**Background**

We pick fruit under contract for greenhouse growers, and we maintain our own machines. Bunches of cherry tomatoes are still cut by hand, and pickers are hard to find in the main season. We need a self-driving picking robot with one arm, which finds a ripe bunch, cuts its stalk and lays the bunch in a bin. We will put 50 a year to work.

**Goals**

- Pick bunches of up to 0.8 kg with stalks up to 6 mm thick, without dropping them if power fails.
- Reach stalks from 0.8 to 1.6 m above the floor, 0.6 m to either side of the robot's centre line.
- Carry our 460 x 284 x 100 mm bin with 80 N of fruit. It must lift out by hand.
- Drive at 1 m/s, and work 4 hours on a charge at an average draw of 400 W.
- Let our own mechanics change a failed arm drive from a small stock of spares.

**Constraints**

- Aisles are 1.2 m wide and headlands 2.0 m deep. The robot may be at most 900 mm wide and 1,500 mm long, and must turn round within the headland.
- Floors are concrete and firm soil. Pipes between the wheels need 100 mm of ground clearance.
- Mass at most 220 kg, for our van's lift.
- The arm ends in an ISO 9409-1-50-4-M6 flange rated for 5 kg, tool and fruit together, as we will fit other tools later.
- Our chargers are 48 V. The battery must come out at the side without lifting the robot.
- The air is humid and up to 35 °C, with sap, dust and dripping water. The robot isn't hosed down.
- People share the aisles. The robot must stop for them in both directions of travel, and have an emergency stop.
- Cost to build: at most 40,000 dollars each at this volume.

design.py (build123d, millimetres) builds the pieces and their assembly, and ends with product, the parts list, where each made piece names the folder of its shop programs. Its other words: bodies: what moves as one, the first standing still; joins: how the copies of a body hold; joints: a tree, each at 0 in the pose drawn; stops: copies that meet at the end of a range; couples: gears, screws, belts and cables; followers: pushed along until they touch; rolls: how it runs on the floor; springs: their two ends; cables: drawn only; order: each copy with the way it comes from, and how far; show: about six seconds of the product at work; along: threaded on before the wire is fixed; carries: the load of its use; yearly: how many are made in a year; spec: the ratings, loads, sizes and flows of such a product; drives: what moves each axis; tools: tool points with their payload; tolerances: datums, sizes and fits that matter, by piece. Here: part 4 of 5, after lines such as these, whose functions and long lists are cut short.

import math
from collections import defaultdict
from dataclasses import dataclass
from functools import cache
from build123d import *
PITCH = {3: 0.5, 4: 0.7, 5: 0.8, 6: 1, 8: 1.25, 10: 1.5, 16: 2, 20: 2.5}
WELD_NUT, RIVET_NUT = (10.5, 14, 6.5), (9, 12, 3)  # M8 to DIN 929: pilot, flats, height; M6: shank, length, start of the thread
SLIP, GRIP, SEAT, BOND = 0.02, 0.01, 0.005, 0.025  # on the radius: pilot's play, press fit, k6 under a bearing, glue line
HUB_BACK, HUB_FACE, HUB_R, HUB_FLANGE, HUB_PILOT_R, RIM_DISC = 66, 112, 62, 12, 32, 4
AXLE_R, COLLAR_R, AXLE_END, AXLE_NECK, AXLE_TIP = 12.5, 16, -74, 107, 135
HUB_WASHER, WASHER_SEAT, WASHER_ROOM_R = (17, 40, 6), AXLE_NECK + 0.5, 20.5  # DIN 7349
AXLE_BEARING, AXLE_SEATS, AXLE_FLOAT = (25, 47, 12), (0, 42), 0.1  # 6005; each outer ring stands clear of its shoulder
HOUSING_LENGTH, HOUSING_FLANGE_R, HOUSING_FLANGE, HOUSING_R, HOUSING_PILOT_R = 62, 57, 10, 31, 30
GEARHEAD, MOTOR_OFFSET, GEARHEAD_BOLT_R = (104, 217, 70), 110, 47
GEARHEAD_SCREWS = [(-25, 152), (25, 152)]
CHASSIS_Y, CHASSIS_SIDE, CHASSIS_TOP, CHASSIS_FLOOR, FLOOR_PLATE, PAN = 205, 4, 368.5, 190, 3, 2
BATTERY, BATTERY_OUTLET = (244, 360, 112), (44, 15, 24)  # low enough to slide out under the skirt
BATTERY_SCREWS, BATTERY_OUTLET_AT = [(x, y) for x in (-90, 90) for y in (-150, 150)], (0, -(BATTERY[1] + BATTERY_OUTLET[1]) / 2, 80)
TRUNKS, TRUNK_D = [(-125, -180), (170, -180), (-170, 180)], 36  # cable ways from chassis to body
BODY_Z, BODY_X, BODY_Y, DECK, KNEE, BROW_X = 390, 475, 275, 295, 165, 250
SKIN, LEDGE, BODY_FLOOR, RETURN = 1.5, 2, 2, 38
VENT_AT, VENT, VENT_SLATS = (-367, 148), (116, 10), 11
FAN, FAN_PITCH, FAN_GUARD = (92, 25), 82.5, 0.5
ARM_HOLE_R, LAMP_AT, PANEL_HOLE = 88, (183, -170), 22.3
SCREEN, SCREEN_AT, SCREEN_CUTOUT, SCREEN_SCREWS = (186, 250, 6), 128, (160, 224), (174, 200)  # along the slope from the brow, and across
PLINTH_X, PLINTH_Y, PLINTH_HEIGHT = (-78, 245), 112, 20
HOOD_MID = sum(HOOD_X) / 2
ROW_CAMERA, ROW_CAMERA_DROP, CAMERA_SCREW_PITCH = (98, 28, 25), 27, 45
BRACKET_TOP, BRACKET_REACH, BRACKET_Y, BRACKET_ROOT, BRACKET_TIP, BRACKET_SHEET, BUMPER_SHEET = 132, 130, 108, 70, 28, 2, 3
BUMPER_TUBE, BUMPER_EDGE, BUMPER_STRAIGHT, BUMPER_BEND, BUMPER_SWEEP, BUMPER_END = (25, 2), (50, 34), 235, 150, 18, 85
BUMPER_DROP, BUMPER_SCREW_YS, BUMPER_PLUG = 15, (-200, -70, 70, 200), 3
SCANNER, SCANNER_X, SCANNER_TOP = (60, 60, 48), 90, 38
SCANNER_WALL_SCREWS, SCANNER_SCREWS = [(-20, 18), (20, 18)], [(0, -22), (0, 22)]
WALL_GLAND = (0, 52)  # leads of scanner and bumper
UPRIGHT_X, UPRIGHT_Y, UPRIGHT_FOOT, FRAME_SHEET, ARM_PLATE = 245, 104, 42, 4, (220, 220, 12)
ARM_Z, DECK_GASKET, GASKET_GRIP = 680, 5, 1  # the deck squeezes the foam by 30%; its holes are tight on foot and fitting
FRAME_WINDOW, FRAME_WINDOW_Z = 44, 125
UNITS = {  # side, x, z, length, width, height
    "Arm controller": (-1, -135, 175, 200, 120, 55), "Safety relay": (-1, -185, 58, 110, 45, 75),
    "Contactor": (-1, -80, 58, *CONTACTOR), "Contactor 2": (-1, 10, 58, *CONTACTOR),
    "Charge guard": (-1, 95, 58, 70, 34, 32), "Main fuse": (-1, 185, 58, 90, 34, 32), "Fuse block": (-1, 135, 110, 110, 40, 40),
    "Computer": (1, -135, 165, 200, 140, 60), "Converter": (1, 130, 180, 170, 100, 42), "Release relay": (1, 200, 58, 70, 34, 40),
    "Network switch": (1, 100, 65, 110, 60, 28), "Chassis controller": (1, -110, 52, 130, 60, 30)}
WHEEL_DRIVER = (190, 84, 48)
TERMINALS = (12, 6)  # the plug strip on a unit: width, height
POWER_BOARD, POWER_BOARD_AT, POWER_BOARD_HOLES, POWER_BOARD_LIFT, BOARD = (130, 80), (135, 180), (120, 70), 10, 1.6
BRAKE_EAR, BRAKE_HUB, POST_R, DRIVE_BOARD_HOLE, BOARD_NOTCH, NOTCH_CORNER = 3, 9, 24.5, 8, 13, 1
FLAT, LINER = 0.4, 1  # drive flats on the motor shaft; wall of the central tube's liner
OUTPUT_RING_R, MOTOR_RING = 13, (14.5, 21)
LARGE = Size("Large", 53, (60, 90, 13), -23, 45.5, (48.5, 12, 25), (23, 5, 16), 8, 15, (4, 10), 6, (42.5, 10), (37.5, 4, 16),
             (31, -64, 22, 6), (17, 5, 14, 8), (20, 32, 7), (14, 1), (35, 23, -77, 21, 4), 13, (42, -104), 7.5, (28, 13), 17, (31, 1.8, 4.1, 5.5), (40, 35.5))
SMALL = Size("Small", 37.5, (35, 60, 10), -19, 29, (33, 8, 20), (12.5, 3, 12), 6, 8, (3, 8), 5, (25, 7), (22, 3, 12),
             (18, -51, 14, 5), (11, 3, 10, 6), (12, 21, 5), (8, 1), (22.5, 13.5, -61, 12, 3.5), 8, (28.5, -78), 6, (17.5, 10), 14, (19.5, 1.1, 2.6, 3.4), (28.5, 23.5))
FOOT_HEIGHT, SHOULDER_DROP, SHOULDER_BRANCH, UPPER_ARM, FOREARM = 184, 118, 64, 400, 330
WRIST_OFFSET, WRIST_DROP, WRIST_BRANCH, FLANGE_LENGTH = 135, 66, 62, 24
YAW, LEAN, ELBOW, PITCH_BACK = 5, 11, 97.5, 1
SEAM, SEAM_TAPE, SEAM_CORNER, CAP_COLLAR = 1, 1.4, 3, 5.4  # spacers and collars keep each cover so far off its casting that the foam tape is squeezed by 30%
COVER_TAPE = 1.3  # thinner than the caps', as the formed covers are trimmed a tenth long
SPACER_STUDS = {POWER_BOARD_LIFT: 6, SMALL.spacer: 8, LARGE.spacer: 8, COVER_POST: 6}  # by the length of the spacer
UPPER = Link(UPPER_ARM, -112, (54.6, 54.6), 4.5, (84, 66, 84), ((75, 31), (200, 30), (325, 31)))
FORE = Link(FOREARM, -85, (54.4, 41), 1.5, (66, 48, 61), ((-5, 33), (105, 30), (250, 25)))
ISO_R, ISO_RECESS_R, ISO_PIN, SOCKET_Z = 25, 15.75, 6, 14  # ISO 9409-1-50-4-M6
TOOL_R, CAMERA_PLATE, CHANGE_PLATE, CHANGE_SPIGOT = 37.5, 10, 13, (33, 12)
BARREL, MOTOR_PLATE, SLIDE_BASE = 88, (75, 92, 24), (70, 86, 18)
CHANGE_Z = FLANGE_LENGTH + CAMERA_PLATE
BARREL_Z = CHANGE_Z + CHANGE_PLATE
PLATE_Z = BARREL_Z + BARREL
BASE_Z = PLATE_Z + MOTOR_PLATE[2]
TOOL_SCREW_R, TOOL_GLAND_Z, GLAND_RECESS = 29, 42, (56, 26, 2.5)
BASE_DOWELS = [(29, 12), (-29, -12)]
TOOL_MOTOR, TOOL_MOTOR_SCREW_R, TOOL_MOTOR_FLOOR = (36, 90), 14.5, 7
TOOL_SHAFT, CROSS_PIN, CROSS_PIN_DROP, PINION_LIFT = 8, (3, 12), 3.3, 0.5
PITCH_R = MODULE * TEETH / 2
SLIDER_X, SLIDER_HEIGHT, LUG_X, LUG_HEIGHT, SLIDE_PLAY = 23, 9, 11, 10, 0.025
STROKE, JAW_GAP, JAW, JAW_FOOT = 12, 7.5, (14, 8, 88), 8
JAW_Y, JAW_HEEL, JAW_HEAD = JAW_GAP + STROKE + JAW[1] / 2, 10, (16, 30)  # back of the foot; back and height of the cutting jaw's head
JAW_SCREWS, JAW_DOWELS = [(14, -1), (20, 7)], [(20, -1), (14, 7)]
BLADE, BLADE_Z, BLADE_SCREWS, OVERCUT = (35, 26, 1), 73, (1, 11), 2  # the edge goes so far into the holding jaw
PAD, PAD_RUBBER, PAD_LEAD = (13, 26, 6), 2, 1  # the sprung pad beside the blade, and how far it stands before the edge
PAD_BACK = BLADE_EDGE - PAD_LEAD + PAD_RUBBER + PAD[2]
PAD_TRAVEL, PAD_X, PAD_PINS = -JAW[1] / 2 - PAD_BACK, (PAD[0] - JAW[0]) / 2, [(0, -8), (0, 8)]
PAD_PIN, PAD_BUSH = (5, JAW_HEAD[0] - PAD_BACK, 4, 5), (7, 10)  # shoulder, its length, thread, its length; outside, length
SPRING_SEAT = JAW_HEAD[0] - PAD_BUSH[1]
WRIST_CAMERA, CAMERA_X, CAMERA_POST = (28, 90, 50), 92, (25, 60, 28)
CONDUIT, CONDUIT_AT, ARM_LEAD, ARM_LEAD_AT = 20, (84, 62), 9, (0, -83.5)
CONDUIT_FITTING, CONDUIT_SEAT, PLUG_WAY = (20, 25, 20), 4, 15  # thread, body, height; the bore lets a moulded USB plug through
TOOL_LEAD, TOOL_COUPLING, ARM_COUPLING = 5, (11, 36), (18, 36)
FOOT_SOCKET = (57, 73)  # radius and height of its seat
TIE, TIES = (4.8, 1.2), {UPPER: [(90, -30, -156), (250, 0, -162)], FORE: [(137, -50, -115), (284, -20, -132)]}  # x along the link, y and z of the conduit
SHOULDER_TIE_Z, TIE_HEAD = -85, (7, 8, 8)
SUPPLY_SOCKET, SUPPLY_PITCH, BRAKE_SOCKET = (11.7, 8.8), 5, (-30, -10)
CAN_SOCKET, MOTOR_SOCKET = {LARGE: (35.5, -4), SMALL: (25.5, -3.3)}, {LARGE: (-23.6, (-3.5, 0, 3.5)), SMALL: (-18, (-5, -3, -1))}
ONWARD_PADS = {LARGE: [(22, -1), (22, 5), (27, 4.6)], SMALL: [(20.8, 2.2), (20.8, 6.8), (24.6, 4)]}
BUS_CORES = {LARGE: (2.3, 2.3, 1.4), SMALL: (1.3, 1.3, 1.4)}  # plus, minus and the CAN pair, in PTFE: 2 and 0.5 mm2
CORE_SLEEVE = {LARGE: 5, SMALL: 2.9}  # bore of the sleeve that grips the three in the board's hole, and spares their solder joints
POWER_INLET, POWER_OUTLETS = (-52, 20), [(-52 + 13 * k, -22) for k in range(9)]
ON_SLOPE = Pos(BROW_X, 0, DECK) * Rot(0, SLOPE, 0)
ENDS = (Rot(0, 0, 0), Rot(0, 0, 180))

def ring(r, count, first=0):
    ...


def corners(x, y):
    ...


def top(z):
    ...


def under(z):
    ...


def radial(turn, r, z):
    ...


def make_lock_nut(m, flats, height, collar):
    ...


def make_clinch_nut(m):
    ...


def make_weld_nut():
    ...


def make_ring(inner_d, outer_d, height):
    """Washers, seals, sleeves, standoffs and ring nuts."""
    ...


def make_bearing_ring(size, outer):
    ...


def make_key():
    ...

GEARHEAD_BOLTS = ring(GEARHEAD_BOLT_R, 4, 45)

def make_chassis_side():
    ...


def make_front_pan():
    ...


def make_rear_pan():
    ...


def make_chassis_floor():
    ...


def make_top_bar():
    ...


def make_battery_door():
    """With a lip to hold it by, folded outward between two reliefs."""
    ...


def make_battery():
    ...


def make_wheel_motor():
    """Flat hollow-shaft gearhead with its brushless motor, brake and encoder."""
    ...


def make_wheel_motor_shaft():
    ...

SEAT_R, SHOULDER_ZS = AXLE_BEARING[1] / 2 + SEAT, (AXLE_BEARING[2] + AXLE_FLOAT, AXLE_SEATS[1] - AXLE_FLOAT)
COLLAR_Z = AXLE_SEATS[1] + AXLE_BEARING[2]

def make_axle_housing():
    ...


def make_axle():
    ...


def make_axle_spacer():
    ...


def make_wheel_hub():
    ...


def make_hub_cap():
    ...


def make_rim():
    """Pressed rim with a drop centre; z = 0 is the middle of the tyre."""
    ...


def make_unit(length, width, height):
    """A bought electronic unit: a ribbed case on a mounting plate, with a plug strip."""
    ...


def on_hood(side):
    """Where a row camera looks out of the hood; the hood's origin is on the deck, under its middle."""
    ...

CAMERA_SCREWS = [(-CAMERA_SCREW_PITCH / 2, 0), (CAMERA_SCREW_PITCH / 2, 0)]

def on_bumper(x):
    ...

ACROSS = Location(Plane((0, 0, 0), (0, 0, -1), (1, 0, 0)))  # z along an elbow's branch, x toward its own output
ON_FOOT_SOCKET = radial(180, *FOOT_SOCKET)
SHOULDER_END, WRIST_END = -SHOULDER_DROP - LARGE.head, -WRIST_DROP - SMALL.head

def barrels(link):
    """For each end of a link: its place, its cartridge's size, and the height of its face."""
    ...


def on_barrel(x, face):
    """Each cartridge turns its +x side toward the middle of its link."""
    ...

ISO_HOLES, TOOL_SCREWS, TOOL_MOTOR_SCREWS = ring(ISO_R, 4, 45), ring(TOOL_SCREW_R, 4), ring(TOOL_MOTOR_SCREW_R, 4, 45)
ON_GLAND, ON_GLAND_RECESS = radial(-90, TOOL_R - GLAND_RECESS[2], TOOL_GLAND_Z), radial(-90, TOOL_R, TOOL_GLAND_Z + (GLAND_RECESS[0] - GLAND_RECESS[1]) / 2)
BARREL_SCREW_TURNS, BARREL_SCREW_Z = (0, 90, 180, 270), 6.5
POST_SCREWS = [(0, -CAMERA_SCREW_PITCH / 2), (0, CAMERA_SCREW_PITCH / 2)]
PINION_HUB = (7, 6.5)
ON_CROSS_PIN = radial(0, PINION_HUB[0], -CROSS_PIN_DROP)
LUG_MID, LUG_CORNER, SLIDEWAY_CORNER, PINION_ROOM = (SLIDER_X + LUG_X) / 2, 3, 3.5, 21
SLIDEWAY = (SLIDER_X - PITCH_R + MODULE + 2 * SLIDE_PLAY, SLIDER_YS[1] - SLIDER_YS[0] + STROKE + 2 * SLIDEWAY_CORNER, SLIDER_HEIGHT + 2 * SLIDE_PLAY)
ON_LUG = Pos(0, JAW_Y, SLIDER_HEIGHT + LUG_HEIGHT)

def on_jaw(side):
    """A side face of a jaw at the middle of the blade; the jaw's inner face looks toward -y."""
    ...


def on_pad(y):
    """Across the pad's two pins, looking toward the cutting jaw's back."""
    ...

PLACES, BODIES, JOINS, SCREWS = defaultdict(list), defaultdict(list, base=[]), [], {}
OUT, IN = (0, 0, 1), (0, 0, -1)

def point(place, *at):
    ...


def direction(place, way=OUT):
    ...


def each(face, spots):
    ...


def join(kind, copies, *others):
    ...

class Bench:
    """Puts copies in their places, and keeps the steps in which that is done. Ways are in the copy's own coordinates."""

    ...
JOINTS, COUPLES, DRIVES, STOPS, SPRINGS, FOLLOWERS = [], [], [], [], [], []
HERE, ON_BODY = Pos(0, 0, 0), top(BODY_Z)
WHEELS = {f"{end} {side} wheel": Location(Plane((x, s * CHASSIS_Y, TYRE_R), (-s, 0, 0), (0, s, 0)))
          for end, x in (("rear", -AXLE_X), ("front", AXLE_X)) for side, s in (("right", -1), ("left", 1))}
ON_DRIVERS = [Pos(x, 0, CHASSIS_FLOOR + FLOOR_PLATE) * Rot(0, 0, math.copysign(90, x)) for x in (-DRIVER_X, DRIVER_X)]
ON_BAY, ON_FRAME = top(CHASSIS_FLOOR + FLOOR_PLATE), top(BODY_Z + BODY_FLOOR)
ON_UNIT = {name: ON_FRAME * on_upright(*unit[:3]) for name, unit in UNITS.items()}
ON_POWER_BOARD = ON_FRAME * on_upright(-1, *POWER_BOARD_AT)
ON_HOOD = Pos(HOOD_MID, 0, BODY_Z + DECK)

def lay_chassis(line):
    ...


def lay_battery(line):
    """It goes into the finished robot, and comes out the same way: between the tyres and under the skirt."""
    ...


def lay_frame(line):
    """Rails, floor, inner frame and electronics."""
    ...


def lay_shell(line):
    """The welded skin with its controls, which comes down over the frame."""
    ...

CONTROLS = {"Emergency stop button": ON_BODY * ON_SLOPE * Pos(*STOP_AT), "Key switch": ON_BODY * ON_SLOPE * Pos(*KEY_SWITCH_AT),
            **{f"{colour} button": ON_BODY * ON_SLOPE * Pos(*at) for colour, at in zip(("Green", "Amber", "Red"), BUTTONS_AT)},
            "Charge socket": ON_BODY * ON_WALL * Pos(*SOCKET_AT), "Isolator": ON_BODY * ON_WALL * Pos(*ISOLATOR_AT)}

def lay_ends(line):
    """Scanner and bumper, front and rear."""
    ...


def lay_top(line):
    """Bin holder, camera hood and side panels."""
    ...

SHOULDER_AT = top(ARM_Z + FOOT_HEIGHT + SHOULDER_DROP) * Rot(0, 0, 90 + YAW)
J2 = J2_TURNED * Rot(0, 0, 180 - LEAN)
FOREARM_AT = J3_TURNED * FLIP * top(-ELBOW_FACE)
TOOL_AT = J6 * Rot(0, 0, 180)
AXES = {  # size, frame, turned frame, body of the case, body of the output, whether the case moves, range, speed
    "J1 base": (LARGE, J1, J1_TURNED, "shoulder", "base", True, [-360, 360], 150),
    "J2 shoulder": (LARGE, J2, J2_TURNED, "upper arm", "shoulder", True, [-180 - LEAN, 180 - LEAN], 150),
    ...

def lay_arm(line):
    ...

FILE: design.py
def lay_tool(line):
    at = lambda z: TOOL_AT * top(z)
    put = lambda piece, place, way=OUT, travel=40: line.put(piece, place, way, travel, "tool")
    join("press", put("Tool dowel", TOOL_AT * Pos(ISO_R, 0, FLANGE_LENGTH - 6)), "Tool flange-1")
    camera = Bench("tool")
    camera.put("Camera plate", at(FLANGE_LENGTH))
    camera.put("Conduit fitting", TOOL_AT * Pos(CAMERA_X, 0, 0) * under(FLANGE_LENGTH), travel=20)
    camera.put("Camera post", TOOL_AT * Pos(CAMERA_X, 0, CHANGE_Z))
    camera.put("Wrist camera", TOOL_AT * Pos(CAMERA_X, 0, CHANGE_Z + CAMERA_POST[2]))
    camera.screws(3, 45, TOOL_AT * Pos(CAMERA_X, 0, 0) * under(FLANGE_LENGTH), POST_SCREWS, locked=True)
    line.add("wrist camera", camera, direction(TOOL_AT), 30)
    put("Quick-change plate", at(CHANGE_Z))
    line.screws(6, 25, at(CHANGE_Z + 5), ISO_HOLES, body="tool", travel=100, locked=True)
    tool, drive = Bench("tool"), Bench("tool")
    plate = tool.put("Motor plate", at(PLATE_Z))
    join("press", tool.many("Large dowel", each(at(BASE_Z - LARGE.dowel[1] / 2), BASE_DOWELS)), plate)
    motor = drive.unit([("Tool motor", at(BASE_Z - TOOL_MOTOR_FLOOR), "tool"), ("Tool motor shaft", at(BASE_Z - TOOL_MOTOR_FLOOR), "pinion")])
    pinion = drive.put("Pinion", at(BASE_Z + PINION_LIFT), body="pinion")
    join("press", drive.put("Cross pin", at(BASE_Z + PINION_LIFT) * ON_CROSS_PIN * top(-PINION_HUB[0] - CROSS_PIN[1] / 2), travel=20, body="pinion"), pinion, motor[1])
    tool.add("tool drive", drive, direction(TOOL_AT, IN), 50)
    tool.screws(3, 8, at(BASE_Z - 3.5), TOOL_MOTOR_SCREWS, locked=True)
    tool.put("Tool barrel", at(BARREL_Z), IN, 80)
    sliders = [tool.put("Slider", at(BASE_Z + SLIDE_PLAY) * end, body=body) for end, body in zip(ENDS, ("cutting jaw", "holding jaw"))]
    base = tool.put("Slide base", at(BASE_Z))
    tool.screws(4, 45, at(BASE_Z + SLIDE_BASE[2] - 4.5), TOOL_SCREWS, locked=True)
    cutter, holder = (at(BASE_Z + SLIDE_PLAY) * end * ON_LUG for end in ENDS)
    head = Bench("cutting jaw")
    jaw = head.put("Cutting jaw", cutter)
    join("press", head.many("Pad bush", each(cutter * on_pad(SPRING_SEAT), PAD_PINS)), jaw)
    springs = head.many("Pad spring", each(cutter * on_pad(PAD_BACK), PAD_PINS), IN)
    pad = head.put("Preload plate", cutter * on_pad(PAD_BACK), IN, 30, "pad")
    pins = head.many("Shoulder screw", each(cutter * on_pad(JAW_HEAD[0]), PAD_PINS), OUT, 40, "pad")  # with thread lock
    rubber = head.put("Grip pad", cutter * on_pad(PAD_BACK - PAD[2] - PAD_RUBBER), IN, 20, "pad")
    join("glue", rubber, pad)
    for body, place, slider in zip(("cutting jaw", "holding jaw"), (cutter, holder), sliders):
        join("press", tool.many("Small dowel", each(place * top(-SMALL.dowel[1] / 2), JAW_DOWELS), body=body), slider)
    tool.add("cutting jaw", head, direction(TOOL_AT), 30)
    anvil = tool.put("Holding jaw", holder, body="holding jaw")
    for body, place in (("cutting jaw", cutter), ("holding jaw", holder)):
        tool.screws(3, 14, place * top(JAW_FOOT), JAW_SCREWS, body=body, locked=True)
    tool.put("Blade", cutter * on_jaw(1), travel=20, body="cutting jaw")
    tool.screws(3, 8, cutter * on_jaw(1) * top(BLADE[2]), [(y, 0) for y in BLADE_SCREWS], "ISO7380", "cutting jaw", locked=True)
    tool.put("Tool socket", at(BARREL_Z) * ON_GLAND, travel=15)
    line.add("tool", tool, direction(TOOL_AT), 30)
    for turn in BARREL_SCREW_TURNS:
        line.screws(4, 10, at(BARREL_Z) * radial(turn, TOOL_R, BARREL_SCREW_Z), kind="ISO7380", body="tool")
    turn = math.degrees(STROKE / PITCH_R)
    JOINTS.append({"name": "pinion", "type": "hinge", "on": "tool", "moves": "pinion", "at": point(at(BASE_Z)), "axis": direction(TOOL_AT, IN), "range": [0, round(turn, 2)]})
    DRIVES.append({"joint": "pinion", "by": motor, "rated": 4, "peak": 6, "speed": 180, "brake": True})
    for body, end, slider in zip(("cutting jaw", "holding jaw"), ENDS, sliders):
        JOINTS.append({"name": body, "type": "slide", "on": "tool", "moves": body, "at": point(at(BASE_Z) * end, LUG_MID, 0, SLIDER_HEIGHT / 2),
                       "axis": direction(TOOL_AT * end, (0, -1, 0)), "range": [0, STROKE]})
        COUPLES.append({"follows": body, "drive": "pinion", "ratio": round(STROKE / turn, 5), "between": [slider, pinion]})
        STOPS.extend({"joint": body, "at": at_end, "between": [slider, base]} for at_end in (0, STROKE))
    JOINTS.append({"name": "pad", "type": "slide", "on": "cutting jaw", "moves": "pad", "at": point(cutter * on_pad(SPRING_SEAT)), "axis": direction(cutter, (0, 1, 0)),
                   "range": [0, PAD_TRAVEL]})
    STOPS.extend([{"joint": "pad", "at": 0, "between": [pins[0], jaw]}, {"joint": "pad", "at": PAD_TRAVEL, "between": [pad, jaw]}])
    FOLLOWERS.append({"joint": "pad", "between": [rubber, anvil], "toward": -1})
    SPRINGS.extend({"copy": spring, "from": ["cutting jaw", point(cutter * on_pad(SPRING_SEAT), *spot, 0)], "to": ["pad", point(cutter * on_pad(PAD_BACK), *spot, 0)]}
                   for spring, spot in zip(springs, PAD_PINS))


def astride(place, at, way, head=(0, 0, 1)):
    """At a point of a cable, with z along it and x toward head."""
    way = Vector(*way).normalized()
    return place * Location(Plane(at, Vector(*head) - way * way.dot(Vector(*head)), way))


ON_TOOL_COUPLING, ON_ARM_COUPLING = astride(TOOL_AT, (-112, -54, 118), (65, -17, 20)), astride(top(ARM_Z), (-33, -74, 72), (31, -12, -12))
ON_CONDUIT_TIE = astride(top(ARM_Z), (-136, -15, 208), (-8, 58, -7), (-1, 0, 1))


def lay_ties(line):
    """They close last, once the conduit and the leads lie along the arm."""
    def close(piece, place, body, how="tied"):
        copy = line.put(piece, place, body=body)
        line.steps[-1] = {"put": [copy], "in_place": how}
        return copy

    for k, (body, at) in enumerate([("upper arm", J2)] * len(TIES[UPPER]) + [("forearm", FOREARM_AT)] * len(TIES[FORE]), 1):
        join("tie", close(f"Cable tie {k}", at, body), body.capitalize() + "-1")
    join("tie", close("Shoulder tie", SHOULDER_AT * top(SHOULDER_TIE_Z) * Rot(0, 0, -90 - YAW), "shoulder"), "Shoulder-1")
    close("Conduit tie", ON_CONDUIT_TIE, "shoulder")
    line.put("Arm lead coupling", ON_ARM_COUPLING, (1, 0, 0), 15)
    line.put("Tool lead coupling", ON_TOOL_COUPLING, (1, 0, 0), 15, "tool")


# Weldments are coated between their last weld and their first fitting, and each cable goes in with its ends; the order has no steps for these
LINE = Bench()
for lay in (lay_chassis, lay_frame, lay_shell, lay_ends, lay_arm, lay_top, lay_tool, lay_battery, lay_ties):
    lay(LINE)



CABLES = []
RED, GREY, YELLOW = "#b3261e rubber", "#8b8f94 rubber", "#e0b81c rubber"


def listed(vector, digits=2):
    return [round(v, digits) for v in vector]


def lead(d, *stops, finish="black rubber"):
    """A cable laid straight from stop to stop, with round corners. A stop is a point on the base, or (body, point)."""
    stops = [stop if isinstance(stop[0], str) else ("base", stop) for stop in stops]
    spots = [Vector(*at) for _, at in stops]
    legs = [b - a for a, b in zip(spots, spots[1:])]
    through = [(stops[0][0], spots[0], legs[0])]
    for k, (a, b) in enumerate(zip(legs, legs[1:]), 1):
        room = min(a.length * (0.95 if k == 1 else 0.49), b.length * (0.95 if k == len(legs) - 1 else 0.49))
        reach = min(3.6 * d * math.tan(math.radians(a.get_angle(b)) / 2), room)
        through += [(stops[k][0], spots[k] + leg.normalized() * side * reach, leg) for side, leg in ((-1, a), (1, b))[:1 + (reach > 0.3)]]
    through.append((stops[-1][0], spots[-1], legs[-1]))
    CABLES.append({"d": d, "finish": finish, "through": [[body, listed(at), listed(way.normalized(), 3)] for body, at, way in through]})


def hose(d, first, last, *stops):
    """A cable that hangs freely through its stops; first and last are its directions at the ends, and a stop may name its own."""
    spots = [Vector(*stop[1]) for stop in stops]
    ways = [first, *[((b - a).normalized() + (c - b).normalized()).normalized() for a, b, c in zip(spots, spots[1:], spots[2:])], last]
    CABLES.append({"d": d, "finish": "black rubber", "through": [[body, listed(at), listed(own[0] if own else way, 3)] for (body, at, *own), way in zip(stops, ways)]})


def port(place, x, y, z, reach):
    """A terminal that looks along z, and the corner before it."""
    return [point(place, x, y, z), point(place, x, y, z + reach)]


def terminal(unit, x, lane):
    """A terminal of a unit on the inner frame, and the corner at which its cable turns into a lane, so far from the middle."""
    width, height = UNITS[unit][4:]
    return port(ON_UNIT[unit], x, TERMINALS[0] - width / 2, height + TERMINALS[1], lane - UPRIGHT_Y - height - TERMINALS[1])


def outlet(spot, lane):
    height = POWER_BOARD_LIFT + BOARD
    return port(ON_POWER_BOARD, *spot, height, lane - UPRIGHT_Y - height)


def driver(k, x, reach):
    return port(ON_DRIVERS[k], x, TERMINALS[0] - WHEEL_DRIVER[1] / 2, WHEEL_DRIVER[2] + TERMINALS[1], reach)


def control(name, depth, reach=30, side=0):
    return port(CONTROLS[name] * under(-depth), 0, side, 0, reach)


def between(d, start, *way, finish="black rubber"):
    """From one terminal by way of corners to another."""
    lead(d, *start, *way[:-1], *way[-1][::-1], finish=finish)


def window(near, far, x, z):
    """Through the windows of both uprights, from the near lane to the far one."""
    return [(x, y, BODY_Z + BODY_FLOOR + FRAME_WINDOW_Z + z) for y in (-near, far)]


def trunk(k, high, low, x=0, y=0):
    return [(TRUNKS[k][0] + x, TRUNKS[k][1] + y, z) for z in (high, low)]


def relay(k, lane):
    """The safety relay's terminals, counted from the front."""
    return terminal("Safety relay", 36 - 5.5 * k, lane)

def wire_power():
    """Two cores each: 10 mm2 in 14 mm, 6 mm2 in 11, 2.5 mm2 in 9."""
    x, y, z = point(ON_BAY, *BATTERY_OUTLET_AT)
    fuse = terminal("Main fuse", -11, -y)
    between(14, fuse, [(BATTERY_OUTLET[0] / 2, y, z), (fuse[0][0], y, z)], finish=RED)
    between(14, terminal("Main fuse", 20, 200), (300, -200, 440), control("Isolator", 50, 125, -7), finish=RED)
    between(14, terminal("Contactor", -10, 245), (340, -245, 418), control("Isolator", 50, 85, 7), finish=RED)
    between(14, terminal("Contactor", 5, 224), terminal("Contactor 2", 4, 224), finish=RED)
    between(14, terminal("Contactor 2", 19, 224), terminal("Fuse block", -30, 224), finish=RED)
    between(9, terminal("Main fuse", -24, 172), terminal("Charge guard", 10, 172), finish=RED)
    between(9, terminal("Charge guard", -10, 212), (375, -222, 480), control("Charge socket", 32, 68), finish=RED)
    between(9, terminal("Fuse block", -12, 190), (60, -190, 545), terminal("Arm controller", 60, 200), finish=RED)
    between(11, terminal("Fuse block", 6, 252), (TRUNKS[0][0], -252, 480), *trunk(0, 480, 325), driver(0, 50, 78), finish=RED)
    between(11, terminal("Fuse block", 25, 190), trunk(1, 0, 325, -9, 7)[1], driver(1, -50, 78), finish=RED)
    between(8, terminal("Contactor", 18, 205), *window(205, 200, 12, -8), terminal("Converter", -55, 200), finish=RED)
    between(5, outlet(POWER_INLET, 190), *window(190, 180, 12, 8), terminal("Converter", -30, 180))
    for k, (name, axis) in enumerate(WHEELS.items()):
        x, y, z = point(axis, 0, MOTOR_OFFSET, -CHASSIS_SIDE - GEARHEAD[2] - 50)
        between(10, driver(k // 2, math.copysign(72, x * y), z - 247), [(x - math.copysign(45, x), y, z)])


def wire_loads():
    for k, (unit, x) in enumerate((("Computer", -70), ("Chassis controller", -40), ("Network switch", 30))):
        between(4, outlet(POWER_OUTLETS[k], 165 + 6 * k), *window(165 + 6 * k, 200 + 6 * k, 3, 12 - 12 * k), terminal(unit, x, 200 + 6 * k))
    between(4, outlet(POWER_OUTLETS[3], 210), relay(0, 210))
    between(4, outlet(POWER_OUTLETS[7], 182), terminal("Arm controller", 45, 182))
    between(4, outlet(POWER_OUTLETS[8], 176), *window(176, 188, 15, 1), terminal("Release relay", 12, 188))
    for k, s in ((4, -1), (5, 1)):
        fan = (VENT_AT[0] + FAN[0] / 2, s * (BODY_Y - 14), BODY_Z + VENT_AT[1] + 25)
        way = window(196, 235, -6, 12) if s > 0 else []
        between(3, outlet(POWER_OUTLETS[k], 196), *way, [fan, (fan[0] + 40, *fan[1:])])
    screen = ON_BODY * ON_SLOPE * Pos(SCREEN_AT, 0) * under(-34)
    between(4, outlet(POWER_OUTLETS[6], 160), (290, -160, 545), port(screen, 0, 40, 0, 40))
    between(5, terminal("Computer", -50, 225), (290, 225, 530), port(screen, 0, -40, 0, 40), finish=GREY)
    between(5, terminal("Computer", -30, 195), terminal("Network switch", 15, 195), finish=GREY)
    between(4, terminal("Computer", 70, 190), terminal("Chassis controller", 0, 190), finish=GREY)
    between(4, terminal("Arm controller", 30, 195), *window(195, 170, -6, -12), terminal("Network switch", 0, 170), finish=GREY)
    between(4, terminal("Chassis controller", 40, TRUNKS[2][1] - 7), trunk(2, 0, 330, -4, -7)[1], driver(0, -30, 83), finish=GREY)
    between(4, driver(0, 0, 104), driver(1, 0, 104), finish=GREY)
    lamp = ON_BODY * top(DECK) * Pos(*LAMP_AT) * under(-18)
    between(3, terminal("Chassis controller", 20, 240), *window(215, 240, -14, 0)[::-1], port(lamp, 0, 0, 0, 25))
    between(3, terminal("Chassis controller", -30, 252), (230, 252, 500), control("Red button", 32))
    for side in (-1, 1):
        back = ON_HOOD * on_hood(side) * under(1 - ROW_CAMERA[2])
        drop = [(HOOD_MID - 4 * side, 0, z) for z in (730, 590)]
        between(4, port(back, 41, 0, 0, 25), *drop, (-280, 0, 560 + 5 * side), (-280, 230, 540 + 5 * side), terminal("Computer", 45 + 8 * side, 230), finish=GREY)


def wire_safety():
    between(4, relay(1, 232), (-100, -232, 555), (250, -235, 555), control("Emergency stop button", 45), finish=YELLOW)
    between(4, relay(2, 238), (-100, -238, 570), (230, -242, 570), control("Key switch", 32), finish=YELLOW)
    for k, colour in enumerate(("Green", "Amber")):
        between(3, relay(3 + k, 244 + 4 * k), (-100, -244 - 4 * k, 530), (280, -244 - 4 * k, 530 - 8 * k), control(colour + " button", 32), finish=YELLOW)
    between(4, relay(5, 200), terminal("Contactor", -21, 200), finish=YELLOW)
    between(4, relay(6, 204), (-100, -204, 462), terminal("Contactor 2", -15, 198), finish=YELLOW)
    between(3, relay(7, 214), terminal("Arm controller", -40, 214), finish=YELLOW)
    between(3, relay(8, 220), *window(220, 208, -13, 8), terminal("Chassis controller", -15, 208), finish=YELLOW)
    between(3, relay(9, 226), *window(226, 194, -8, 5), terminal("Release relay", 4, 194), finish=YELLOW)
    between(3, terminal("Arm controller", 15, 186), *window(186, 176, -13, -8), terminal("Release relay", -4, 176))
    between(4, terminal("Release relay", -12, 222), (-100, 222, 450), *trunk(2, 440, 322, 7), driver(0, -50, 75))
    between(4, driver(0, 15, 96), driver(1, -15, 96))
    for k, (end, s) in enumerate(zip(ENDS, (1, -1))):
        at = lambda x, y, z: point(ON_BODY * end, BODY_X + x, y, z)
        gland = lambda y, z, x: [at(-70 - 8 * y, y, WALL_GLAND[1] + z), at(x, y, WALL_GLAND[1] + z)]
        nose, plug = BRACKET_REACH + BUMPER_TUBE[0] + 10, SCANNER_X - SCANNER[0] / 2 - 22
        between(3.5, relay(10 + 2 * k, 258), (s * 290, -258, 425), *gland(0, 2.4, nose), [at(nose, 0, BRACKET_TOP - BUMPER_DROP - BUMPER_EDGE[1] / 2)], finish=YELLOW)
        for side, start in ((-1, relay(11 + 2 * k, 263 - 50 * k)), (1, terminal("Network switch", -15 - 15 * k, 182 + 36 * k))):
            y, low = side * s, SCANNER_TOP - 22
            between(3.5, start, (s * 285, start[1][1], 480), *gland(2.1 * y, -1.3, 17), at(17, 48 * y, WALL_GLAND[1] - 1.3), at(17, 48 * y, low),
                    [at(plug, 13 * y, low), at(17, 13 * y, low)], finish=GREY if side > 0 else YELLOW)


def wire_arm():
    def on(body, place, *spots):
        return [(body, point(place, *spot)) for spot in spots]

    def board(name, *spots):
        s, at, _, fixed, *_ = AXES[name]
        return on(fixed, at * under(s.board - BOARD), *spots)

    def inlet(name, k, reach):
        """Core k of the bus as it comes to a board: the corner behind its plug, and the socket."""
        (x, y), (u, v) = SUPPLY_SOCKET, CAN_SOCKET[AXES[name][0]]
        x, behind = x + SUPPLY_PITCH * (k - 0.5), y + reach + 2.5 * (1 - k)
        return board(name, (x, behind, 2.6), (x, y, 2.6)) if k < 2 else board(name, (u + reach / 3, v, 2.1), (u, v, 2.1))

    def onward(name, k, reach):
        """Core k from its pad, over the supply socket and through the hollow shaft."""
        s, at, _, _, output, *_ = AXES[name]
        (x, y), (u, v), high = ONWARD_PADS[s][k], ring(0.62 * BUS_CORES[s][0], 3, -120)[(0, 2, 1)[k]], 8 if s is LARGE else 7
        return [*board(name, (x, y, 0), (x, y, high), (u, v, high)), *on(output, at, (u, -v, 0), (u, -v, reach + u))]

    def fixed(name, *spots):
        s, at, _, body, *_ = AXES[name]
        return on(body, at, *spots)

    socket = top(ARM_Z) * ON_FOOT_SOCKET
    for k, (thick, thin, finish) in enumerate(zip(BUS_CORES[LARGE], BUS_CORES[SMALL], (RED, "black rubber", GREY))):
        side = (1, -1, 0)[k]
        lead(thick, *onward("J1 base", k, FOOT_HEIGHT - FOOT_SOCKET[1]), point(socket, 0, 2 * side, -8), finish=finish)
        lead(thick, *onward("J2 shoulder", k, 19), *board("J1 base", (45, 27 - 1.5 * side, 6))[:k < 2], *inlet("J1 base", k, 18 if k < 2 else 28), finish=finish)
        run = (60, 12 - 1.5 * side, 4) if k < 2 else (60, -4, 2.1)
        lead(thick, *inlet("J2 shoulder", k, 19)[::-1], *board("J2 shoulder", run), *board("J3 elbow", run), *inlet("J3 elbow", k, 19), finish=finish)
        lead(thick, *onward("J3 elbow", k, 70), *board("J4 wrist 1", run), *inlet("J4 wrist 1", k, 17), finish=finish)
        for inner, outer in (("J4 wrist 1", "J5 wrist 2"), ("J5 wrist 2", "J6 wrist 3")):
            lead(thin, *onward(inner, k, WRIST_BRANCH - 31.3), *board(outer, (30.5, 6 + side, 4.5))[:k < 2], *inlet(outer, k, 17), finish=finish)
        lead(thin, *onward("J6 wrist 3", k, SOCKET_Z), *on("tool", TOOL_AT, (4.5 - TOOL_R, 1.4 * side, SOCKET_Z)), finish=finish)
    for name, (s, *_) in AXES.items():
        (r, core, *_), (mouth, pins), winding = s.lead, MOTOR_SOCKET[s], s.stator[2] - s.stator[3] - s.stator[4]
        x, high = (-s.board_size[1] - 2, 2.6) if s is LARGE else (-s.board_size[1] - 3, 1)
        for (u, v), y in zip(ring(0.58 * core, 3, 60), pins):
            lead(core, *fixed(name, (u - r, v, winding), (u - r, v, s.shield_back - 2 * core)), *board(name, (x, y, -10 - 2 * (s is SMALL)), (x, y, high), (mouth, y, high)), finish=RED)
        brake = s.shield_back - 8
        if s is LARGE:
            (u, v), low = BRAKE_SOCKET, -BOARD - 1
            lead(1.2, *fixed(name, (*ring(s.brake[0], 1, 150)[0], brake), (u, 8 - v, brake)), *board(name, (u, v - 8, low), (u, v, low)))
        else:
            lead(1.2, *fixed(name, (*ring(s.brake[0], 1, 197)[0], brake), (x, -5, brake)), *board(name, (x, 5, high), (mouth, 5, high)))
    held = lambda body, place, length: [(body, point(place, 0, 0, z), direction(place)) for z in (-length / 2, 0, length / 2)]
    rise = (*ARM_LEAD_AT, ARM_Z - 20)
    hose(ARM_LEAD, (0, -1, 0), (0, 0, -1), ("base", point(socket, 0, 28, 13.5)), *held("base", ON_ARM_COUPLING, ARM_COUPLING[1]),
         ("base", (*ARM_LEAD_AT, ARM_Z + 30), (0, 0, -1)), ("base", rise))
    between(ARM_LEAD, [rise], (*ARM_LEAD_AT, 640), (0, -60, 590), *window(215, -60, -4, -2)[::-1], terminal("Arm controller", 0, 215))
    camera, grip = TOOL_AT * Pos(CAMERA_X, 0, FLANGE_LENGTH), CONDUIT_FITTING[2] - CONDUIT_SEAT
    between(5, terminal("Computer", 10, 212), *window(-50, 212, 6, 3)[::-1], [(*CONDUIT_AT, ARM_Z + CONDUIT_SEAT), (*CONDUIT_AT, 590)], finish=GREY)
    hose(CONDUIT, (0, 0, 1), direction(camera),
         *held("base", Pos(*CONDUIT_AT, ARM_Z + CONDUIT_SEAT + grip / 2), grip), *on("base", top(ARM_Z), (84, 45, 62), (79, -16, 90), (46, -63, 123), (-20, -87, 168)),
         *on("shoulder", top(ARM_Z), (-103, -68, 204)), *held("shoulder", ON_CONDUIT_TIE, TIE_HEAD[2]), *on("shoulder", top(ARM_Z), (-115, 48, 190), (-48, 70, 172), (30, 66, 198)),
         *on("upper arm", J2, (-46, -82, -26), (-6, -94, -80), (44, -67, -140), *TIES[UPPER], (352, -26, -164), (421, -60, -130), (445, -59, -64)),
         *on("forearm", FOREARM_AT, (-72, 10, -50), (-40, -34, -122), (50, -50, -128), *TIES[FORE], (350, 38, -134), (370, 72, -88), (362, 78, -23)),
         *on("wrist 1", top(0), (-246, 85, 1456), (-205, 155, 1435), (-228, 222, 1400), (-305, 236, 1393)),
         *on("wrist 2", top(0), (-386, 193, 1418), (-456, 130, 1429)),
         *held("tool", camera * top(-CONDUIT_SEAT - 28), 56))
    lead(5, *on("tool", camera, (0, 0, -CONDUIT_SEAT), (0, 0, CAMERA_PLATE + CAMERA_POST[2])))
    plug, gland = TOOL_AT * radial(180, TOOL_R, SOCKET_Z), TOOL_AT * top(BARREL_Z) * ON_GLAND
    hose(TOOL_LEAD, direction(plug), direction(gland, IN), *on("tool", plug, (0, 0, 12)), *on("tool", TOOL_AT, (-115, 0, 18), (-178, -10, 42), (-180, -25, 78)),
         *held("tool", ON_TOOL_COUPLING, TOOL_COUPLING[1]), *on("tool", TOOL_AT, (-22, -72, 112)), *on("tool", gland, (0, 0, 12)))
    lead(TOOL_LEAD, *on("tool", gland, (0, 0, 12), (0, 0, TOOL_MOTOR[0] / 2 - 1 + GLAND_RECESS[2] - TOOL_R)))


for wire in (wire_power, wire_loads, wire_safety, wire_arm):
    wire()


# ---------------------------------------------------------------- the product

WHITE, BLACK, BLUE = "#f1f0ea paint", "#1c1c1e paint", "#9dbfe0 plastic"
STEEL, SHEET, ALUMINIUM, CAST = "mild steel S235", "steel DC01", "aluminium 6061-T6", "aluminium A356"
MADE = {  # material, finish, pieces
    (STEEL, BLACK): ["Chassis side", "Chassis floor", "Front pan", "Rear pan", "Top bar", "Battery door", "Bumper tube"],
    (STEEL, "zinc steel"): ["Near upright", "Far upright", "Cross plate", "Arm plate", "Axle spacer"],
    (SHEET, "zinc steel"): ["Body floor"],
    (SHEET, WHITE): ["Chassis cover", "Deck", "Side frame", "Panel ledge", "Side panel", "Deck cover", "Camera hood", "Hood end", "Camera bridge",
                     "Holder wall", "Holder floor", "Holder bracket", "Bumper bracket", "Bumper cheek", "Wall stiffener", "Rear wall stiffener", "Sill"],
    (SHEET, BLACK): ["Scanner bracket"],
    (ALUMINIUM, "#202022 anodised aluminium"): ["Rail", "Axle housing", "Hub cap", "Camera plate", "Camera post", "Quick-change plate", "Slide base"],
    (ALUMINIUM, "#7d7674 anodised aluminium"): ["Tool barrel", "Motor plate"],
    (ALUMINIUM, "#d9dad6 anodised aluminium"): ["Tool flange"],
    (ALUMINIUM, WHITE): ["Large joint case", "Small joint case"],
    (ALUMINIUM, "aluminium"): ["Rail sleeve", "Bumper sleeve",
                               *[f"{s} {part}" for s in ("Large", "Small") for part in ("end shield", "inner clamp ring")]],
    ("aluminium 7075-T6", "aluminium"): ["Large output hub", "Small output hub"],
    (CAST, WHITE): ["Foot", "Shoulder", "Upper arm", "Forearm", "Wrist housing"],
    ("alloy steel 42CrMo4", "blackened steel"): ["Axle", "Large motor shaft", "Small motor shaft", "Large outer clamp ring", "Small outer clamp ring", "Pinion"],
    ("steel C45", BLACK): ["Wheel hub"],
    ("stainless steel 304", "stainless steel"): ["Large central tube", "Small central tube", "Cutting jaw", "Holding jaw", "Preload plate", "Pad spring"],
    ("stainless steel 420", "stainless steel"): ["Blade", "Slider"],
    ("rubber EPDM", "black rubber"): ["Grip pad"],
    ("foam", "black rubber"): ["Deck gasket"],
    ("PA12", "#9dbfe0 paint"): ["Shoulder cap", "Wrist cap"],
    ("ASA", BLUE): ["Upper arm cover", "Forearm cover"],
    ("FR4", "green plastic"): ["Drive board", "Wrist drive board", "Power board"]}


def threads(m, depth, face, spots=((0, 0),), male=False, pitch=None):
    return [{"male": male, "d": m, "pitch": pitch or PITCH[m], "from": point(face, *spot, 0), "to": point(face, *spot, -depth)} for spot in spots]


def bought(name, material, finish, grams=None, *lists):
    return {"bought": name, "material": material, "finish": finish, **({"grams": grams} if grams else {}), **({"threads": sum(lists, [])} if lists else {})}


def joint_parts(s, size, motor, brake, grams):
    n, gear = s.name + " ", f"strain wave gear CSG-{size}-100 component set, size {size}, 100:1, special with a {2 * s.cup[2]} mm boss for a hollow shaft"
    roller, bearing = "crossed roller bearing RB{}{} {}x{}x{}".format(s.roller[0], s.roller[2], *s.roller), {20: "BEARING 6804", 12: "BEARING 6801"}[s.bearing[0]]
    parts = {"flexspline": (gear, "steel", "steel"), "circular spline": (gear, "steel", "steel"), "wave generator": (gear, "steel", "steel"),
             "stator": (motor, "steel", "copper"), "rotor": (motor, "steel", "dark grey steel"),
             "crossed roller bearing inner ring": (roller, "steel", "steel"), "crossed roller bearing outer ring": (roller, "steel", "steel"),
             "brake": (brake, "steel", "blackened steel"), "brake disc": (brake, "steel", "steel"),
             "motor encoder ring": (f"multipole nonius encoder ring {2 * MOTOR_RING[1]} mm on a {s.bearing[0] - 0.5} mm hub", "aluminium", "dark grey plastic"),
             "output encoder ring": (f"multipole nonius encoder ring {2 * OUTPUT_RING_R} mm on a {s.tube[0]} mm hub", "aluminium", "dark grey plastic")}
    return {**{n + part: bought(*words, g) for (part, words), g in zip(parts.items(), grams)},
            n + "shaft bearing inner ring": {"bought": bearing}, n + "shaft bearing outer ring": {"bought": bearing},
            n + "shaft seal": bought(f"lip seal for a {s.bearing[0] + 2} mm shaft", "rubber NBR", "black rubber"),
            n + "output seal": bought(f"lip seal for a {s.roller[0] + 8} mm shaft", "rubber NBR", "black rubber"),
            n + "tube liner": bought(f"nylon tube {s.tube[0] - 2 * s.tube[1]} x {LINER}", "PA6", "white plastic"),
            n + "lead bush": bought(f"silicone cable sleeve {s.lead[2]} x {s.shield + 2:g}", "silicone", "white rubber"),
            n + "cable sleeve": bought(f"silicone cable sleeve {CORE_SLEEVE[s]} x {DRIVE_BOARD_HOLE}, cut to length", "silicone", "white rubber"),
            n + "wave spring": {**bought(f"wave spring washer for a {s.bearing[1]} mm bearing", "spring steel", "blackened steel"), "flexible": True},
            n + "dowel": {"bought": "ISO2338 {}x{}".format(*s.dowel)}}


WHEEL = "wheel with turf tyre 14x6.00-6, three bolts on 100"
WHEEL_MOTOR = "geared brushless motor 48 V 400 W, flat hollow-shaft gearhead 50:1, 55 N m, with encoder and brake"
TOOL_DRIVE = "geared brushless motor 48 V 30 W, planetary 139:1, 4 N m, with spring-applied brake, encoder and driver"
M22 = threads(22, 14, HERE, male=True, pitch=1)
BOUGHT = {
    **{piece: {"bought": "{} M{}x{}".format(*size), **({"finish": "stainless steel"} if size[0] != "ISO4762" else {})} for piece, size in SCREWS.items()},
    **joint_parts(LARGE, 25, "frameless brushless motor 70x21, 48 V 480 W, 1.5 N m", "spring-applied brake 48 V, 2 N m", (90, 210, 120, 295, 105, 140, 160, 175, 25, 18, 4)),
    **joint_parts(SMALL, 14, "frameless brushless motor 45x12, 48 V 100 W, 0.28 N m", "spring-applied brake 48 V, 0.4 N m", (25, 42, 28, 85, 25, 60, 70, 55, 9, 15, 4)),
    "Read head": bought("twin read head for nonius encoder rings, SPI, 3.3 V", "FR4", "green plastic", 5),
    **{f"{cover} seal": bought(f"self-adhesive closed-cell foam tape {tape} thick, cut to length", "foam", "#d5d8dc rubber")
       for cover, tape in (("Shoulder cap", SEAM_TAPE), ("Wrist cap", SEAM_TAPE), ("Upper arm cover", COVER_TAPE), ("Forearm cover", COVER_TAPE))},
    "Wrist knob": bought("self-adhesive knob 20 x 35", "PA6", "black plastic"),
    "Large blue band": bought("sealing band 103 x 7", "rubber EPDM", "#8aa3c8 rubber"),
    "Small blue band": bought("sealing band 72 x 7", "rubber EPDM", "#8aa3c8 rubber"),
    "Small white band": bought("sealing band 72 x 7, white", "rubber EPDM", "#eceae4 rubber"),
    **{f"Spacer {length}": bought(f"hexagon spacer M3 x {length}, male and female", "brass", "nickel", None, threads(3, stud, HERE, male=True), threads(3, 7, top(length)))
       for length, stud in SPACER_STUDS.items()},
    "Tyre": bought(WHEEL, "rubber NR", "#2a2826 rubber", 2300), "Rim": bought(WHEEL, "steel", BLACK, 1400),
    "Wheel motor": bought(WHEEL_MOTOR, "aluminium", "dark grey paint", 6400, threads(8, 16, top(-CHASSIS_SIDE), GEARHEAD_BOLTS),
                          threads(5, 10, top(-CHASSIS_SIDE), GEARHEAD_SCREWS)),
    "Wheel motor shaft": bought(WHEEL_MOTOR, "steel", "steel", 400),
    "Axle bearing inner ring": {"bought": "BEARING 6005"}, "Axle bearing outer ring": {"bought": "BEARING 6005"},
    "Axle seal": bought("lip seal 32x47x7", "rubber NBR", "black rubber"), "Key": bought("parallel key DIN 6885 A 8x7x36", "steel", "steel"),
    "Axle washer": bought("shaft end washer 9x32x4", "steel", "zinc steel"), "Hub washer": bought("heavy washer DIN 7349 17x40x6", "steel", "zinc steel"),
    "Hub nut": {"bought": "ISO7040 M16"}, "Wheel nut": {"bought": "ISO7040 M10"},
    "Battery": bought("lithium iron phosphate battery 48 V 40 Ah with management, protection and thermistor, 60 A", "steel", "#2f4f7f paint", 19000,
                      threads(6, 12, under(0), BATTERY_SCREWS)),
    "Wheel driver": bought("twin brushless driver 48 V 2 x 20 A, CAN, brake outputs with a release input", "aluminium", "#202022 anodised aluminium", 750),
    "Arm controller": bought("arm controller 48 V 30 A, CAN and Ethernet, with brake chopper, brake release input and a logic supply of its own", "aluminium", "aluminium", 1300),
    "Safety relay": bought("programmable two-channel safety relay 24 V, with monitored reset and contactor feedback", "PA6", "yellow plastic", 320),
    "Release relay": bought("relay module 24 V 5 A, three contacts", "PA6", "black plastic", 70),
    "Contactor": bought("DC contactor 48 V 100 A with precharge and mirror contact, coil 24 V", "PA6", "black plastic", 420),
    "Main fuse": bought("fuse holder with fuse 58 V 60 A", "PA6", "black plastic", 90),
    "Charge guard": bought("fuse 58 V 15 A with blocking diode", "PA6", "black plastic", 70),
    "Fuse block": bought("fuse block 58 V with fuses 30, 30 and 15 A", "PA6", "black plastic", 130),
    "Computer": bought("industrial vision computer 24 V 60 W", "aluminium", "dark grey paint", 1900),
    "Converter": bought("DC converter 48 V to 24 V 10 A, with input fuse", "aluminium", "aluminium", 700),
    "Network switch": bought("Ethernet switch, 5 ports, 24 V 3 W", "steel", "dark blue paint", 220),
    "Chassis controller": bought("vehicle controller 24 V with CAN and radio receiver", "ABS", "black plastic", 180),
    "Rail plug": bought("ribbed tube plug 40x20", "HDPE", "black plastic"), "Bumper plug": bought("ribbed tube plug 25x25", "HDPE", "black plastic"),
    "Grommet": bought(f"grommet {TRUNK_D}", "rubber EPDM", "black rubber"), "Wall grommet": bought("grommet 14", "rubber EPDM", "black rubber"),
    "Cover grommet": bought(f"grommet {TRUNK_D} for thin sheet", "rubber EPDM", "black rubber"),
    "Frame grommet": bought(f"grommet {FRAME_WINDOW}", "rubber EPDM", "black rubber"),
    "Conduit fitting": bought(f"conduit fitting M20x1.5 for {CONDUIT} mm conduit", "PA6", "black plastic", None, threads(CONDUIT_FITTING[0], 9, HERE, male=True, pitch=1.5)),
    "Weld nut": bought("hexagon weld nut DIN 929 M8", "steel", BLACK, None, threads(8, WELD_NUT[2] + 0.9, top(WELD_NUT[2]))),
    "Rivet nut": bought("flush rivet nut M6", "steel", "zinc steel", None, threads(6, RIVET_NUT[1] - RIVET_NUT[2], top(-RIVET_NUT[2]))),
    "Lead grommet": bought(f"cable bush 14 x {ARM_PLATE[2]}", "rubber EPDM", "black rubber"),
    "Clinch nut M4": {"bought": "CLINCH M4"}, "Clinch nut M6": {"bought": "CLINCH M6"}, "Standoff": {"bought": f"STANDOFF M4x{PLINTH_HEIGHT}"},
    "Foot dowel": {"bought": "ISO2338 6x16"}, "Tool dowel": {"bought": "ISO2338 6x20"}, "Cross pin": {"bought": "ISO2338 {}x{}".format(*CROSS_PIN)},
    "Shoulder screw": bought("shoulder screw 5 x 30, M4", "stainless steel", "stainless steel", None, threads(PAD_PIN[2], PAD_PIN[3], top(-PAD_PIN[1]), male=True)),
    "Pad bush": bought("polymer plain bush 5x7x10", "acetal (POM)", "#d8cf9c plastic"),
    "Touchscreen": bought("touchscreen 10.1 inch 24 V 8 W", "aluminium", "black plastic", 900, threads(3, 5, under(0), corners(*SCREEN_SCREWS))),
    "Touchscreen glass": bought("touchscreen 10.1 inch 24 V 8 W", "glass", "#35584a plastic", 80),
    "Signal lamp": bought("signal lamp 50 mm 24 V 2 W", "PC", "#2b1d12 plastic", 50, M22), "Signal lamp dome": bought("signal lamp 50 mm 24 V 2 W", "PC", "white plastic", 25),
    "Emergency stop button": bought("emergency stop button 22 mm, two NC contacts", "PA6", "#d8353c plastic", 60, M22),
    "Key switch": bought("key switch 22 mm, three positions", "brass", "chrome", 45, M22),
    **{f"{colour} button": bought(f"lit push button 22 mm 24 V, {colour.lower()}", "PA6", look + " plastic", 25, M22)
       for colour, look in (("Green", "#1f9e82"), ("Amber", "#f09a3e"), ("Red", "#e0605c"))},
    "Charge socket": bought("charging socket 58 V 15 A with cap", "brass", "chrome", 70, M22),
    "Isolator": bought("battery isolator 48 V 100 A", "PA6", "black plastic", 120, M22),
    "Ring nut": bought("ring nut M22x1", "brass", "nickel", None, threads(22, 4, top(4), pitch=1)),
    "Vent": bought("louvre with filter mat 116x116", "ASA", "#dcdfe4 plastic", 70, threads(4, VENT[1] - 1.4, under(0), corners(FAN_PITCH, FAN_PITCH))),
    "Fan": bought("fan 92x25 24 V 3 W", "PBT-GF30", "black plastic", 95),
    "Fan guard": bought("stamped finger guard for a 92 mm fan", "steel", "zinc steel"),
    "Bin": bought("fruit bin 460x284x100", "PP", "#3f8fe8 plastic"),
    "Row camera": bought("depth camera, USB 5 V 3 W", "aluminium", "#26262c plastic", 90, threads(3, 5, under(0), CAMERA_SCREWS)),
    "Wrist camera": bought("short-range depth camera, USB 5 V 3 W", "aluminium", "#73767e anodised aluminium", 130, threads(3, 8, under(0), POST_SCREWS)),
    "Laser scanner": bought("laser scanner 270 degrees 24 V 4 W, with two self-testing field outputs", "aluminium", "#4a4238 paint", 250, threads(3, 6, top(0), SCANNER_SCREWS)),
    "Safety edge": bought("pressure-sensitive safety edge 50x34 on its rail", "rubber EPDM", "#3b3e44 rubber", 750,
                          threads(5, 12, on_bumper(BUMPER_TUBE[0] / 2), [(y, 0) for y in BUMPER_SCREW_YS])),
    "Arm socket": bought("M12 power socket, 4 poles 63 V 16 A, with its angled plug", "PA6", "black plastic", 14, threads(12, 8, HERE, male=True, pitch=1.5)),
    **{f"Cable tie {k}": bought("cable tie 4.8 x 450", "PA6", "black plastic") for k in range(1, 5)},
    "Shoulder tie": bought("cable tie 4.8 x 450 with a mounting head", "PA6", "black plastic"), "Conduit tie": bought("cable tie 4.8 x 120", "PA6", "black plastic"),
    "Arm lead coupling": bought("in-line M12 power coupling, 4 poles 63 V 16 A", "PA6", "black plastic", 20),
    "Tool lead coupling": bought("in-line M8 coupling, 4 poles 60 V 4 A", "brass", "nickel", 12),
    "Tool socket": bought("M8 panel socket, 4 poles 60 V 4 A, with its plug", "brass", "nickel", 8, threads(8, 4.5, HERE, male=True, pitch=1)),
    "Tool motor": bought(TOOL_DRIVE, "steel", "steel", 480, threads(3, 6, top(0), TOOL_MOTOR_SCREWS)), "Tool motor shaft": bought(TOOL_DRIVE, "steel", "steel", 10)}
PIECES = {**{piece: {"folder": piece.lower().replace(" ", "_").replace("-", "_"), "material": material, "finish": finish}
             for (material, finish), pieces in MADE.items() for piece in pieces}, **BOUGHT}


def seats(face, *rounds, planes=(), position=0.03):
    """A piece's locating face as (radius, z), its seats as (radius, z, band about the size as drawn), and its shoulders as (radius, z, plus or minus)."""
    at = lambda r, z, *_: point(HERE, r, 0, z)
    return {"general": "ISO 2768-mK", "datums": [at(*face), at(*rounds[0])],
            "features": [*[{"at": at(*seat), "size": seat[2], "position": position, "ra": 0.8} for seat in rounds], *[{"at": at(*plane), "place": plane[2]} for plane in planes]]}


def mouths(*faces):
    """A casting's bores, each as (size, face, whether it takes a cartridge); the first is the datum."""
    bores = [point(face, s.pilot_r if seat else s.spigot_r, 0, -3) for s, face, seat in faces]
    return {"general": "ISO 2768-mK", "datums": [point(faces[0][1], 0, faces[0][0].r - 2, 0), bores[0]], "features": [{"at": at, "size": "H7", "ra": 1.6} for at in bores]}


SLIDING = [-0.015, 0.005]  # a pocket in which an outer ring slides
TOLERANCES = {
    "Axle": seats((COLLAR_R - 2, COLLAR_Z), *[(r, z, "js6") for r, z in ((AXLE_R + SEAT, AXLE_SEATS[1]), (AXLE_R - 0.01, HUB_BACK + 2), (AXLE_R - 0.01, -10))],
                  position=0.05),
    "Axle housing": seats((HOUSING_FLANGE_R - 2, 0), *[(SEAT_R, z + 6, [-0.01, 0.015]) for z in AXLE_SEATS], planes=[(SEAT_R - 1.5, z, 0.04) for z in SHOULDER_ZS],
                          position=0.05),
    "Axle spacer": {"general": "ISO 2768-mK", "datums": [[AXLE_R + 1.5, 0, 0]], "features": [{"at": [AXLE_R + 1.5, 0, AXLE_SEATS[1] - AXLE_BEARING[2]], "place": 0.04}]},
    "Wheel hub": seats((HUB_R - 3, HUB_FACE), (-AXLE_R, HUB_BACK + 10, "H7")),
    "Foot": mouths((LARGE, top(FOOT_HEIGHT), False)),
    "Shoulder": mouths((LARGE, under(SHOULDER_END), True), (LARGE, ACROSS * top(SHOULDER_BRANCH), False)),
    "Wrist housing": mouths((SMALL, under(WRIST_END), True), (SMALL, ACROSS * top(WRIST_BRANCH), False)),
    **{piece: mouths(*[(s, on_barrel(x, face), face == s.head) for x, s, face in barrels(link)]) for piece, link in (("Upper arm", UPPER), ("Forearm", FORE))},
    "Tool flange": seats((TOOL_R - 3, 0), (SMALL.spigot_r, 3, "H7"), (ISO_RECESS_R, FLANGE_LENGTH - 3, "H7"), position=0.05),
    "Slider": {"general": "ISO 2768-mK", "datums": [[LUG_MID, 0, 0], [SLIDER_X, 0, SLIDER_HEIGHT / 2]], "features": [{"at": [LUG_MID, 0, SLIDER_HEIGHT], "place": 0.02}]},
    "Slide base": {"general": "ISO 2768-mK", "datums": [[SLIDE_BASE[0] / 2 - 2, 6, 0]], "features": [{"at": [LUG_MID, -10, SLIDEWAY[2]], "place": 0.02}]},
    "together": [["Motor plate", "Slide base"], ["Slider", "Cutting jaw"], ["Slider", "Holding jaw"]]}
for s in (LARGE, SMALL):
    TOLERANCES |= {
        s.name + " motor shaft": seats((s.rotor_seat_r + 1, s.stator[2]), *[(s.journal_r + SEAT, z + 2, "js6") for z in (s.front_bearing, s.rear_bearing)],
                                       (-s.journal_r - 0.5 + BOND / 2, s.wave_foot + 2, "js6")),
        s.name + " end shield": seats((s.tail[0] - 1, s.tail[1]), (s.pocket_r, s.rear_bearing + 2, SLIDING), (s.stator[0] + BOND - GRIP, s.tail[1] + 0.4, "h6")),
        s.name + " output hub": seats((s.roller[0] / 2 - 1, 0), (s.roller[0] / 2, s.roller_foot + 4, "h7"), (s.pocket_r, s.front_bearing + 2, SLIDING),
                                      (s.spigot_r - SLIP, 1, "js7"), (s.cup[0] + 1.4, s.hub_foot + 0.8, "H7")),
        s.name + " joint case": seats((s.r - 1, s.head), (s.roller[1] / 2, s.roller_foot + 4, "H7"), (s.pilot_r - SLIP, s.head - 4, "js7"), (s.cup[2], s.cup[1] + 0.4, "H7"),
                                      (s.stator[0] + BOND, s.tail[1] + 3, "H7"), planes=[(s.r - 1, s.case_face, 0.02), (s.roller[1] / 2 - 0.5, s.roller_foot, 0.02)])}


def copies(piece, shape):
    return [place * shape for place in PLACES[piece]]


if __name__ == "__main__":
    assembly = Compound(children=[
        *copies("Chassis floor", make_chassis_floor()),  # Chassis floor
        *copies("Clinch nut M6", make_clinch_nut(6)),  # Clinch nut M6
        *copies("Clinch nut M4", make_clinch_nut(4)),  # Clinch nut M4
        *copies("Front pan", make_front_pan()),  # Front pan
        *copies("Rear pan", make_rear_pan()),  # Rear pan
        *copies("Chassis side", make_chassis_side()),  # Chassis side
        *copies("Weld nut", make_weld_nut()),  # Weld nut
        *copies("Top bar", make_top_bar()),  # Top bar
        *copies("Wheel motor", make_wheel_motor()),  # Wheel motor
        *copies("Wheel motor shaft", make_wheel_motor_shaft()),  # Wheel motor shaft
        *copies("Axle housing", make_axle_housing()),  # Axle housing
        *copies("Axle bearing inner ring", make_bearing_ring(AXLE_BEARING, False)),  # Axle bearing inner ring
        *copies("Axle bearing outer ring", make_bearing_ring(AXLE_BEARING, True)),  # Axle bearing outer ring
        *copies("Axle spacer", make_axle_spacer()),  # Axle spacer
        *copies("Axle seal", make_ring(2 * COLLAR_R, AXLE_BEARING[1] + 0.3, 7)),  # Axle seal
        *copies("Axle", make_axle()),  # Axle
        *copies("Key", make_key()),  # Key
        *copies("Axle washer", make_ring(9, 32, 4)),  # Axle washer
        *copies("Wheel hub", make_wheel_hub()),  # Wheel hub
        *copies("Hub washer", make_ring(*HUB_WASHER)),  # Hub washer
        *copies("Hub nut", make_lock_nut(16, 24, 14.8, 4.8)),  # Hub nut
        *copies("Hub cap", make_hub_cap()),  # Hub cap
        *copies("Wheel driver", make_unit(*WHEEL_DRIVER)),  # Wheel driver
        *copies("Battery", make_battery()),  # Battery
        *copies("Battery door", make_battery_door()),  # Battery door
        *copies("Rim", make_rim()),  # Rim
